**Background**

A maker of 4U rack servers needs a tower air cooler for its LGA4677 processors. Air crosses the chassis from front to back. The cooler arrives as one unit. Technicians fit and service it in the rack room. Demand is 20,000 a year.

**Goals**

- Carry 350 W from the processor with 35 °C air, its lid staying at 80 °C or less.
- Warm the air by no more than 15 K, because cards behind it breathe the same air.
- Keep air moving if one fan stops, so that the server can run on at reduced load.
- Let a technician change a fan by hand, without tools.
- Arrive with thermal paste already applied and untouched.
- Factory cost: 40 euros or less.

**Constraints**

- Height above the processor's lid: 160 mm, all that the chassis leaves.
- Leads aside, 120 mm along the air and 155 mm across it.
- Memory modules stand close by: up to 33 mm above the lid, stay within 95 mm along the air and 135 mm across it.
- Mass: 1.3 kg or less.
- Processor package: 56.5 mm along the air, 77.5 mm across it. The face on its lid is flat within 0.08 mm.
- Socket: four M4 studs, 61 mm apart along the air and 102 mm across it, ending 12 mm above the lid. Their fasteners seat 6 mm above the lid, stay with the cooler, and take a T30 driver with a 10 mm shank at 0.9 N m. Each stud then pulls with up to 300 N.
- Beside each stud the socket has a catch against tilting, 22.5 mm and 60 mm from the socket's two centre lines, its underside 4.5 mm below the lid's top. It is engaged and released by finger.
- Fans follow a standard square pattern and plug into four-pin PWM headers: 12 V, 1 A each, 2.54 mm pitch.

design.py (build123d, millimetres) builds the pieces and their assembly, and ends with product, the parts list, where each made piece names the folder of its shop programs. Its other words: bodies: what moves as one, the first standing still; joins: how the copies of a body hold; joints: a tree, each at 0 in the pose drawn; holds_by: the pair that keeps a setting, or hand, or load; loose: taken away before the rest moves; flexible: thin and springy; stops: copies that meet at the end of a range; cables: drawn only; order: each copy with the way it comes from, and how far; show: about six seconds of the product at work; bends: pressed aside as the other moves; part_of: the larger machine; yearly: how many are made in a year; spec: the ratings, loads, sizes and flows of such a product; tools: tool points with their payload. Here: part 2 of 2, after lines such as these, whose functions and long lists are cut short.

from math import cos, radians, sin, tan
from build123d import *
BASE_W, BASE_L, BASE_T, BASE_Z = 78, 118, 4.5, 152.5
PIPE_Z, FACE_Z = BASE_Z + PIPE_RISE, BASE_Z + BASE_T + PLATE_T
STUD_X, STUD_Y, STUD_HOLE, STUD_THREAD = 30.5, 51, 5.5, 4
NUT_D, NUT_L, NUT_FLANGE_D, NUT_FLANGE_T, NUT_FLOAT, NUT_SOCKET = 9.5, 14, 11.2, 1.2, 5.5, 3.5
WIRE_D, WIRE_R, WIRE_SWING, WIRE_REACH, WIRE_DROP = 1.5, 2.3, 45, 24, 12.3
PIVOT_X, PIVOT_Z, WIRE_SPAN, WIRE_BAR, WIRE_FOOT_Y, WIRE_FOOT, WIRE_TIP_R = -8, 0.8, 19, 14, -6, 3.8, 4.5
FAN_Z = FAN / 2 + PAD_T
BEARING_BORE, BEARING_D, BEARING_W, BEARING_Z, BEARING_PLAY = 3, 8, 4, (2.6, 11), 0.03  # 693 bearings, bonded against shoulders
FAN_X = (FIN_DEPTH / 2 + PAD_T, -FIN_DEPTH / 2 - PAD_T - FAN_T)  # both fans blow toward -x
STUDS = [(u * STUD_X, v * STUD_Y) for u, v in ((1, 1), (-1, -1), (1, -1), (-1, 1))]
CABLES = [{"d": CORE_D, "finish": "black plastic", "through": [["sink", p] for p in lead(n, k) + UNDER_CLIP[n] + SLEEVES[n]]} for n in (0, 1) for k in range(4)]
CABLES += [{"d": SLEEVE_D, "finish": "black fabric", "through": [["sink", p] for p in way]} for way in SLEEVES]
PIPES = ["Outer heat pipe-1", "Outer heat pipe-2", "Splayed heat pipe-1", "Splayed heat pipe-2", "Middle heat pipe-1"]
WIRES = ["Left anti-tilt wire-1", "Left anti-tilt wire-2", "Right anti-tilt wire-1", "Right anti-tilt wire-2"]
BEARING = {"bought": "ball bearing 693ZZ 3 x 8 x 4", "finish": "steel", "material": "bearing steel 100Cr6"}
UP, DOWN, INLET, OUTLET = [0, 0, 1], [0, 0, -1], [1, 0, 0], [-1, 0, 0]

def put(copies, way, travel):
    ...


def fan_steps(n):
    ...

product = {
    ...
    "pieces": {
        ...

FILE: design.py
        "Fan frame": {"folder": "fan_frame", "material": "PBT-GF30 V0", "finish": "#868a8a plastic"},
        "Corner pad": {"folder": "corner_pad", "material": "silicone", "finish": "#565d66 rubber"},
        "Impeller": {"folder": "impeller", "material": "PBT-GF30 V0", "finish": "#656b72 plastic"},
        "Shaft": {"folder": "shaft", "material": "stainless steel 420", "finish": "stainless steel"},
        "Rotor cup": {"folder": "rotor_cup", "material": "galvanised steel DX51D", "finish": "zinc steel"},

        "Magnet ring": {"bought": "bonded ferrite ring magnet 39.5 x 36 x 12.7, 4 poles", "finish": "black rubber", "grams": 9},
        "Bearing outer ring": BEARING, "Bearing inner ring": BEARING,
        "Preload spring": {"folder": "preload_spring", "material": "stainless steel 304", "finish": "stainless steel"},
        "Retaining ring": {"bought": "DIN6799 2.3"},
        "Stator": {"bought": "fan motor stator, wound, three-phase, for fan 120 x 25, 12 V 3 W 2200 rpm 73 CFM 30 Pa", "finish": "copper", "grams": 28},
        "Driver board": {"folder": "driver_board", "material": "FR4", "finish": "green plastic"},
        "Label": {"folder": "label", "material": "PET", "finish": "#74767c plastic"},
        "Lead clamp": {"folder": "lead_clamp", "material": "PBT-GF30 V0", "finish": "#868a8a plastic"},
        "Fan clip": {"folder": "fan_clip", "material": "stainless spring steel 301", "finish": "stainless steel", "flexible": True},
        "Heat-shrink end": {"bought": "heat-shrink tube 6 x 14", "finish": "#3a3d46 rubber", "material": "rubber"},
        "Fan plug": {"bought": "4-pin PWM fan plug, 2.54 pitch, with crimped contacts", "finish": "black plastic", "material": "PA6", "grams": 1}},
    "bodies": {"sink": ["Fin stack-1"], "cover": ["Base cover-1"],
               **{f"rotor {n}": [f"{name}-{n}" for name in ("Impeller", "Shaft", "Rotor cup", "Magnet ring", "Preload spring", "Retaining ring")] +
                  [f"Bearing inner ring-{2 * n - k}" for k in (0, 1)] for n in (1, 2)},  # the inner rings slip on, and the spring's thrust makes them turn
               **{f"nut {n}": [f"Nut-{n}"] for n in (1, 2, 3, 4)}, **{f"wire {n}": [wire] for n, wire in enumerate(WIRES, 1)}},
    "joins": [*[[pipe, seat, "solder"] for pipe in PIPES for seat in ("Contact plate-1", "Pipe cap-1", "Fin stack-1")],  # tin-bismuth paste in the grooves and keyholes, one oven pass
              ["Contact plate-1", "Mounting frame-1", "solder"], ["Pipe cap-1", "Mounting frame-1", "solder"],  # all are nickel plated first
              ["Thermal paste-1", "Contact plate-1", "glue"],
              *[[f"Retainer-{n}", "Mounting frame-1", "snap"] for n in (1, 2, 3, 4)],
              *[[f"Bearing outer ring-{k + 1}", f"Fan frame-{k // 2 + 1}", "glue"] for k in range(4)],  # epoxy, cured with the shaft through both
              *[[f"Corner pad-{k + 1}", f"Fan frame-{k // 8 + 1}", "snap"] for k in range(16)],
              *[[f"Fan clip-{k + 1}", other, "snap"] for k in range(4) for other in ("Fin stack-1", f"Fan frame-{k // 2 + 1}")],  # hooked and sprung
              *[[f"{a}-{n}", f"{b}-{n}", how] for n in (1, 2) for a, b, how in (
                  ("Shaft", "Impeller", "overmould"), ("Rotor cup", "Impeller", "overmould"), ("Magnet ring", "Rotor cup", "glue"), ("Retaining ring", "Shaft", "snap"),
                  ("Stator", "Fan frame", "glue"), ("Stator", "Driver board", "solder"), ("Label", "Fan frame", "glue"), ("Lead clamp", "Fan frame", "glue"))]],
    "joints": [{"name": "cover", "type": "slide", "on": "sink", "moves": "cover", "at": [0, 0, FACE_Z], "axis": UP, "range": [0, 45], "loose": True, "holds_by": ["Base cover-1", "Mounting frame-1"]},
               *[{"name": f"fan {n}", "type": "hinge", "on": "sink", "moves": f"rotor {n}", "at": [x + BEARING_Z[1], 0, FAN_Z], "axis": INLET} for n, x in enumerate(FAN_X, 1)],
               *[{"name": f"wire {n}", "type": "hinge", "on": "sink", "moves": f"wire {n}", "at": [x + PIVOT_X * x / STUD_X, y, BASE_Z - PIVOT_Z], "axis": [0, x / STUD_X, 0],
                  "range": [0, WIRE_SWING], "holds_by": [WIRES[n - 1], f"Retainer-{n}"]} for n, (x, y) in enumerate(STUDS, 1)],  # 0 is locked
               *[{"name": f"nut {n}", "type": "turn-slide", "on": "sink", "moves": f"nut {n}", "at": [x, y, BASE_Z - NUT_FLOAT], "axis": UP, "range": [0, NUT_FLOAT]}
                 for n, (x, y) in enumerate(STUDS, 1)]],  # free in its retainer; on the socket's stud it advances 0.7 a turn
    "stops": [*[{"joint": f"wire {n}", "at": at, "between": [wire, "Mounting frame-1"]} for n, wire in enumerate(WIRES, 1) for at in (0, WIRE_SWING)],
              *[{"joint": f"nut {n}.slide", "at": at, "between": [f"Nut-{n}", stop]} for n in (1, 2, 3, 4) for at, stop in ((0, f"Retainer-{n}"), (NUT_FLOAT, "Mounting frame-1"))]],
    "bends": [["Base cover-1", "Mounting frame-1"]],
    "cables": CABLES,
    "order": [{"put": ["Mounting frame-1"]}, put("Contact plate-1", UP, 10), put(PIPES, DOWN, 20), {"put": ["Pipe cap-1"], "path": [[0, 0, -2.5], [80, 0, 0]]}, put("Fin stack-1", DOWN, 115),
              *[step for n, wire in enumerate(WIRES, 1) for step in (
                  {"group": f"corner {n}", "steps": [{"put": [f"Retainer-{n}"]}, put(f"Nut-{n}", UP, 20), put(wire, UP, 25)]}, put(f"@corner {n}", DOWN, 14))],
              *fan_steps(1), put("@fan 1", INLET, 30), *fan_steps(2), put("@fan 2", OUTLET, 30),
              put(["Heat-shrink end-1", "Heat-shrink end-2"], [0, -1, 0], 20),  # these and the plugs come on the leads, which are soldered to the boards first
              put(["Fan clip-1", "Fan clip-3"], [0, -1, 0], 20), put(["Fan clip-2", "Fan clip-4"], [0, 1, 0], 20),
              put("Fan plug-1", [0, 1, 0], 20), put("Fan plug-2", OUTLET, 20), put("Thermal paste-1", UP, 5), put("Base cover-1", UP, 25)],
    "show": [{"move": {"cover": 45}, "seconds": 1}, {"move": {f"wire {n}": WIRE_SWING for n in (1, 2, 3, 4)}, "seconds": 0.6}, {"move": {f"wire {n}": 0 for n in (1, 2, 3, 4)}, "seconds": 0.6},
             {"move": {f"nut {n}.{way}": to for n in (1, 2, 3, 4) for way, to in (("slide", NUT_FLOAT), ("turn", 720))}, "seconds": 1},
             {"move": {"fan 1": 1440, "fan 2": 1440}, "seconds": 3, "steady": True}],
    "spec": {"volts": 12, "watts": 6, "mates": [["Fan frame-1", "fan 120"], ["Nut-1", "M4"]],
             # Both fans are unplugged and unclipped first, to let a T30 driver down beside the fins; all four wires are released
             "swap": {"pull": DOWN, "grip": "Fin stack-1", "release": "wire 1", "tools": True, "undo": [f"Nut-{n}" for n in (1, 2, 3, 4)]},
             "air": {"in": INLET, "watts": 350, "rise": 15}}}
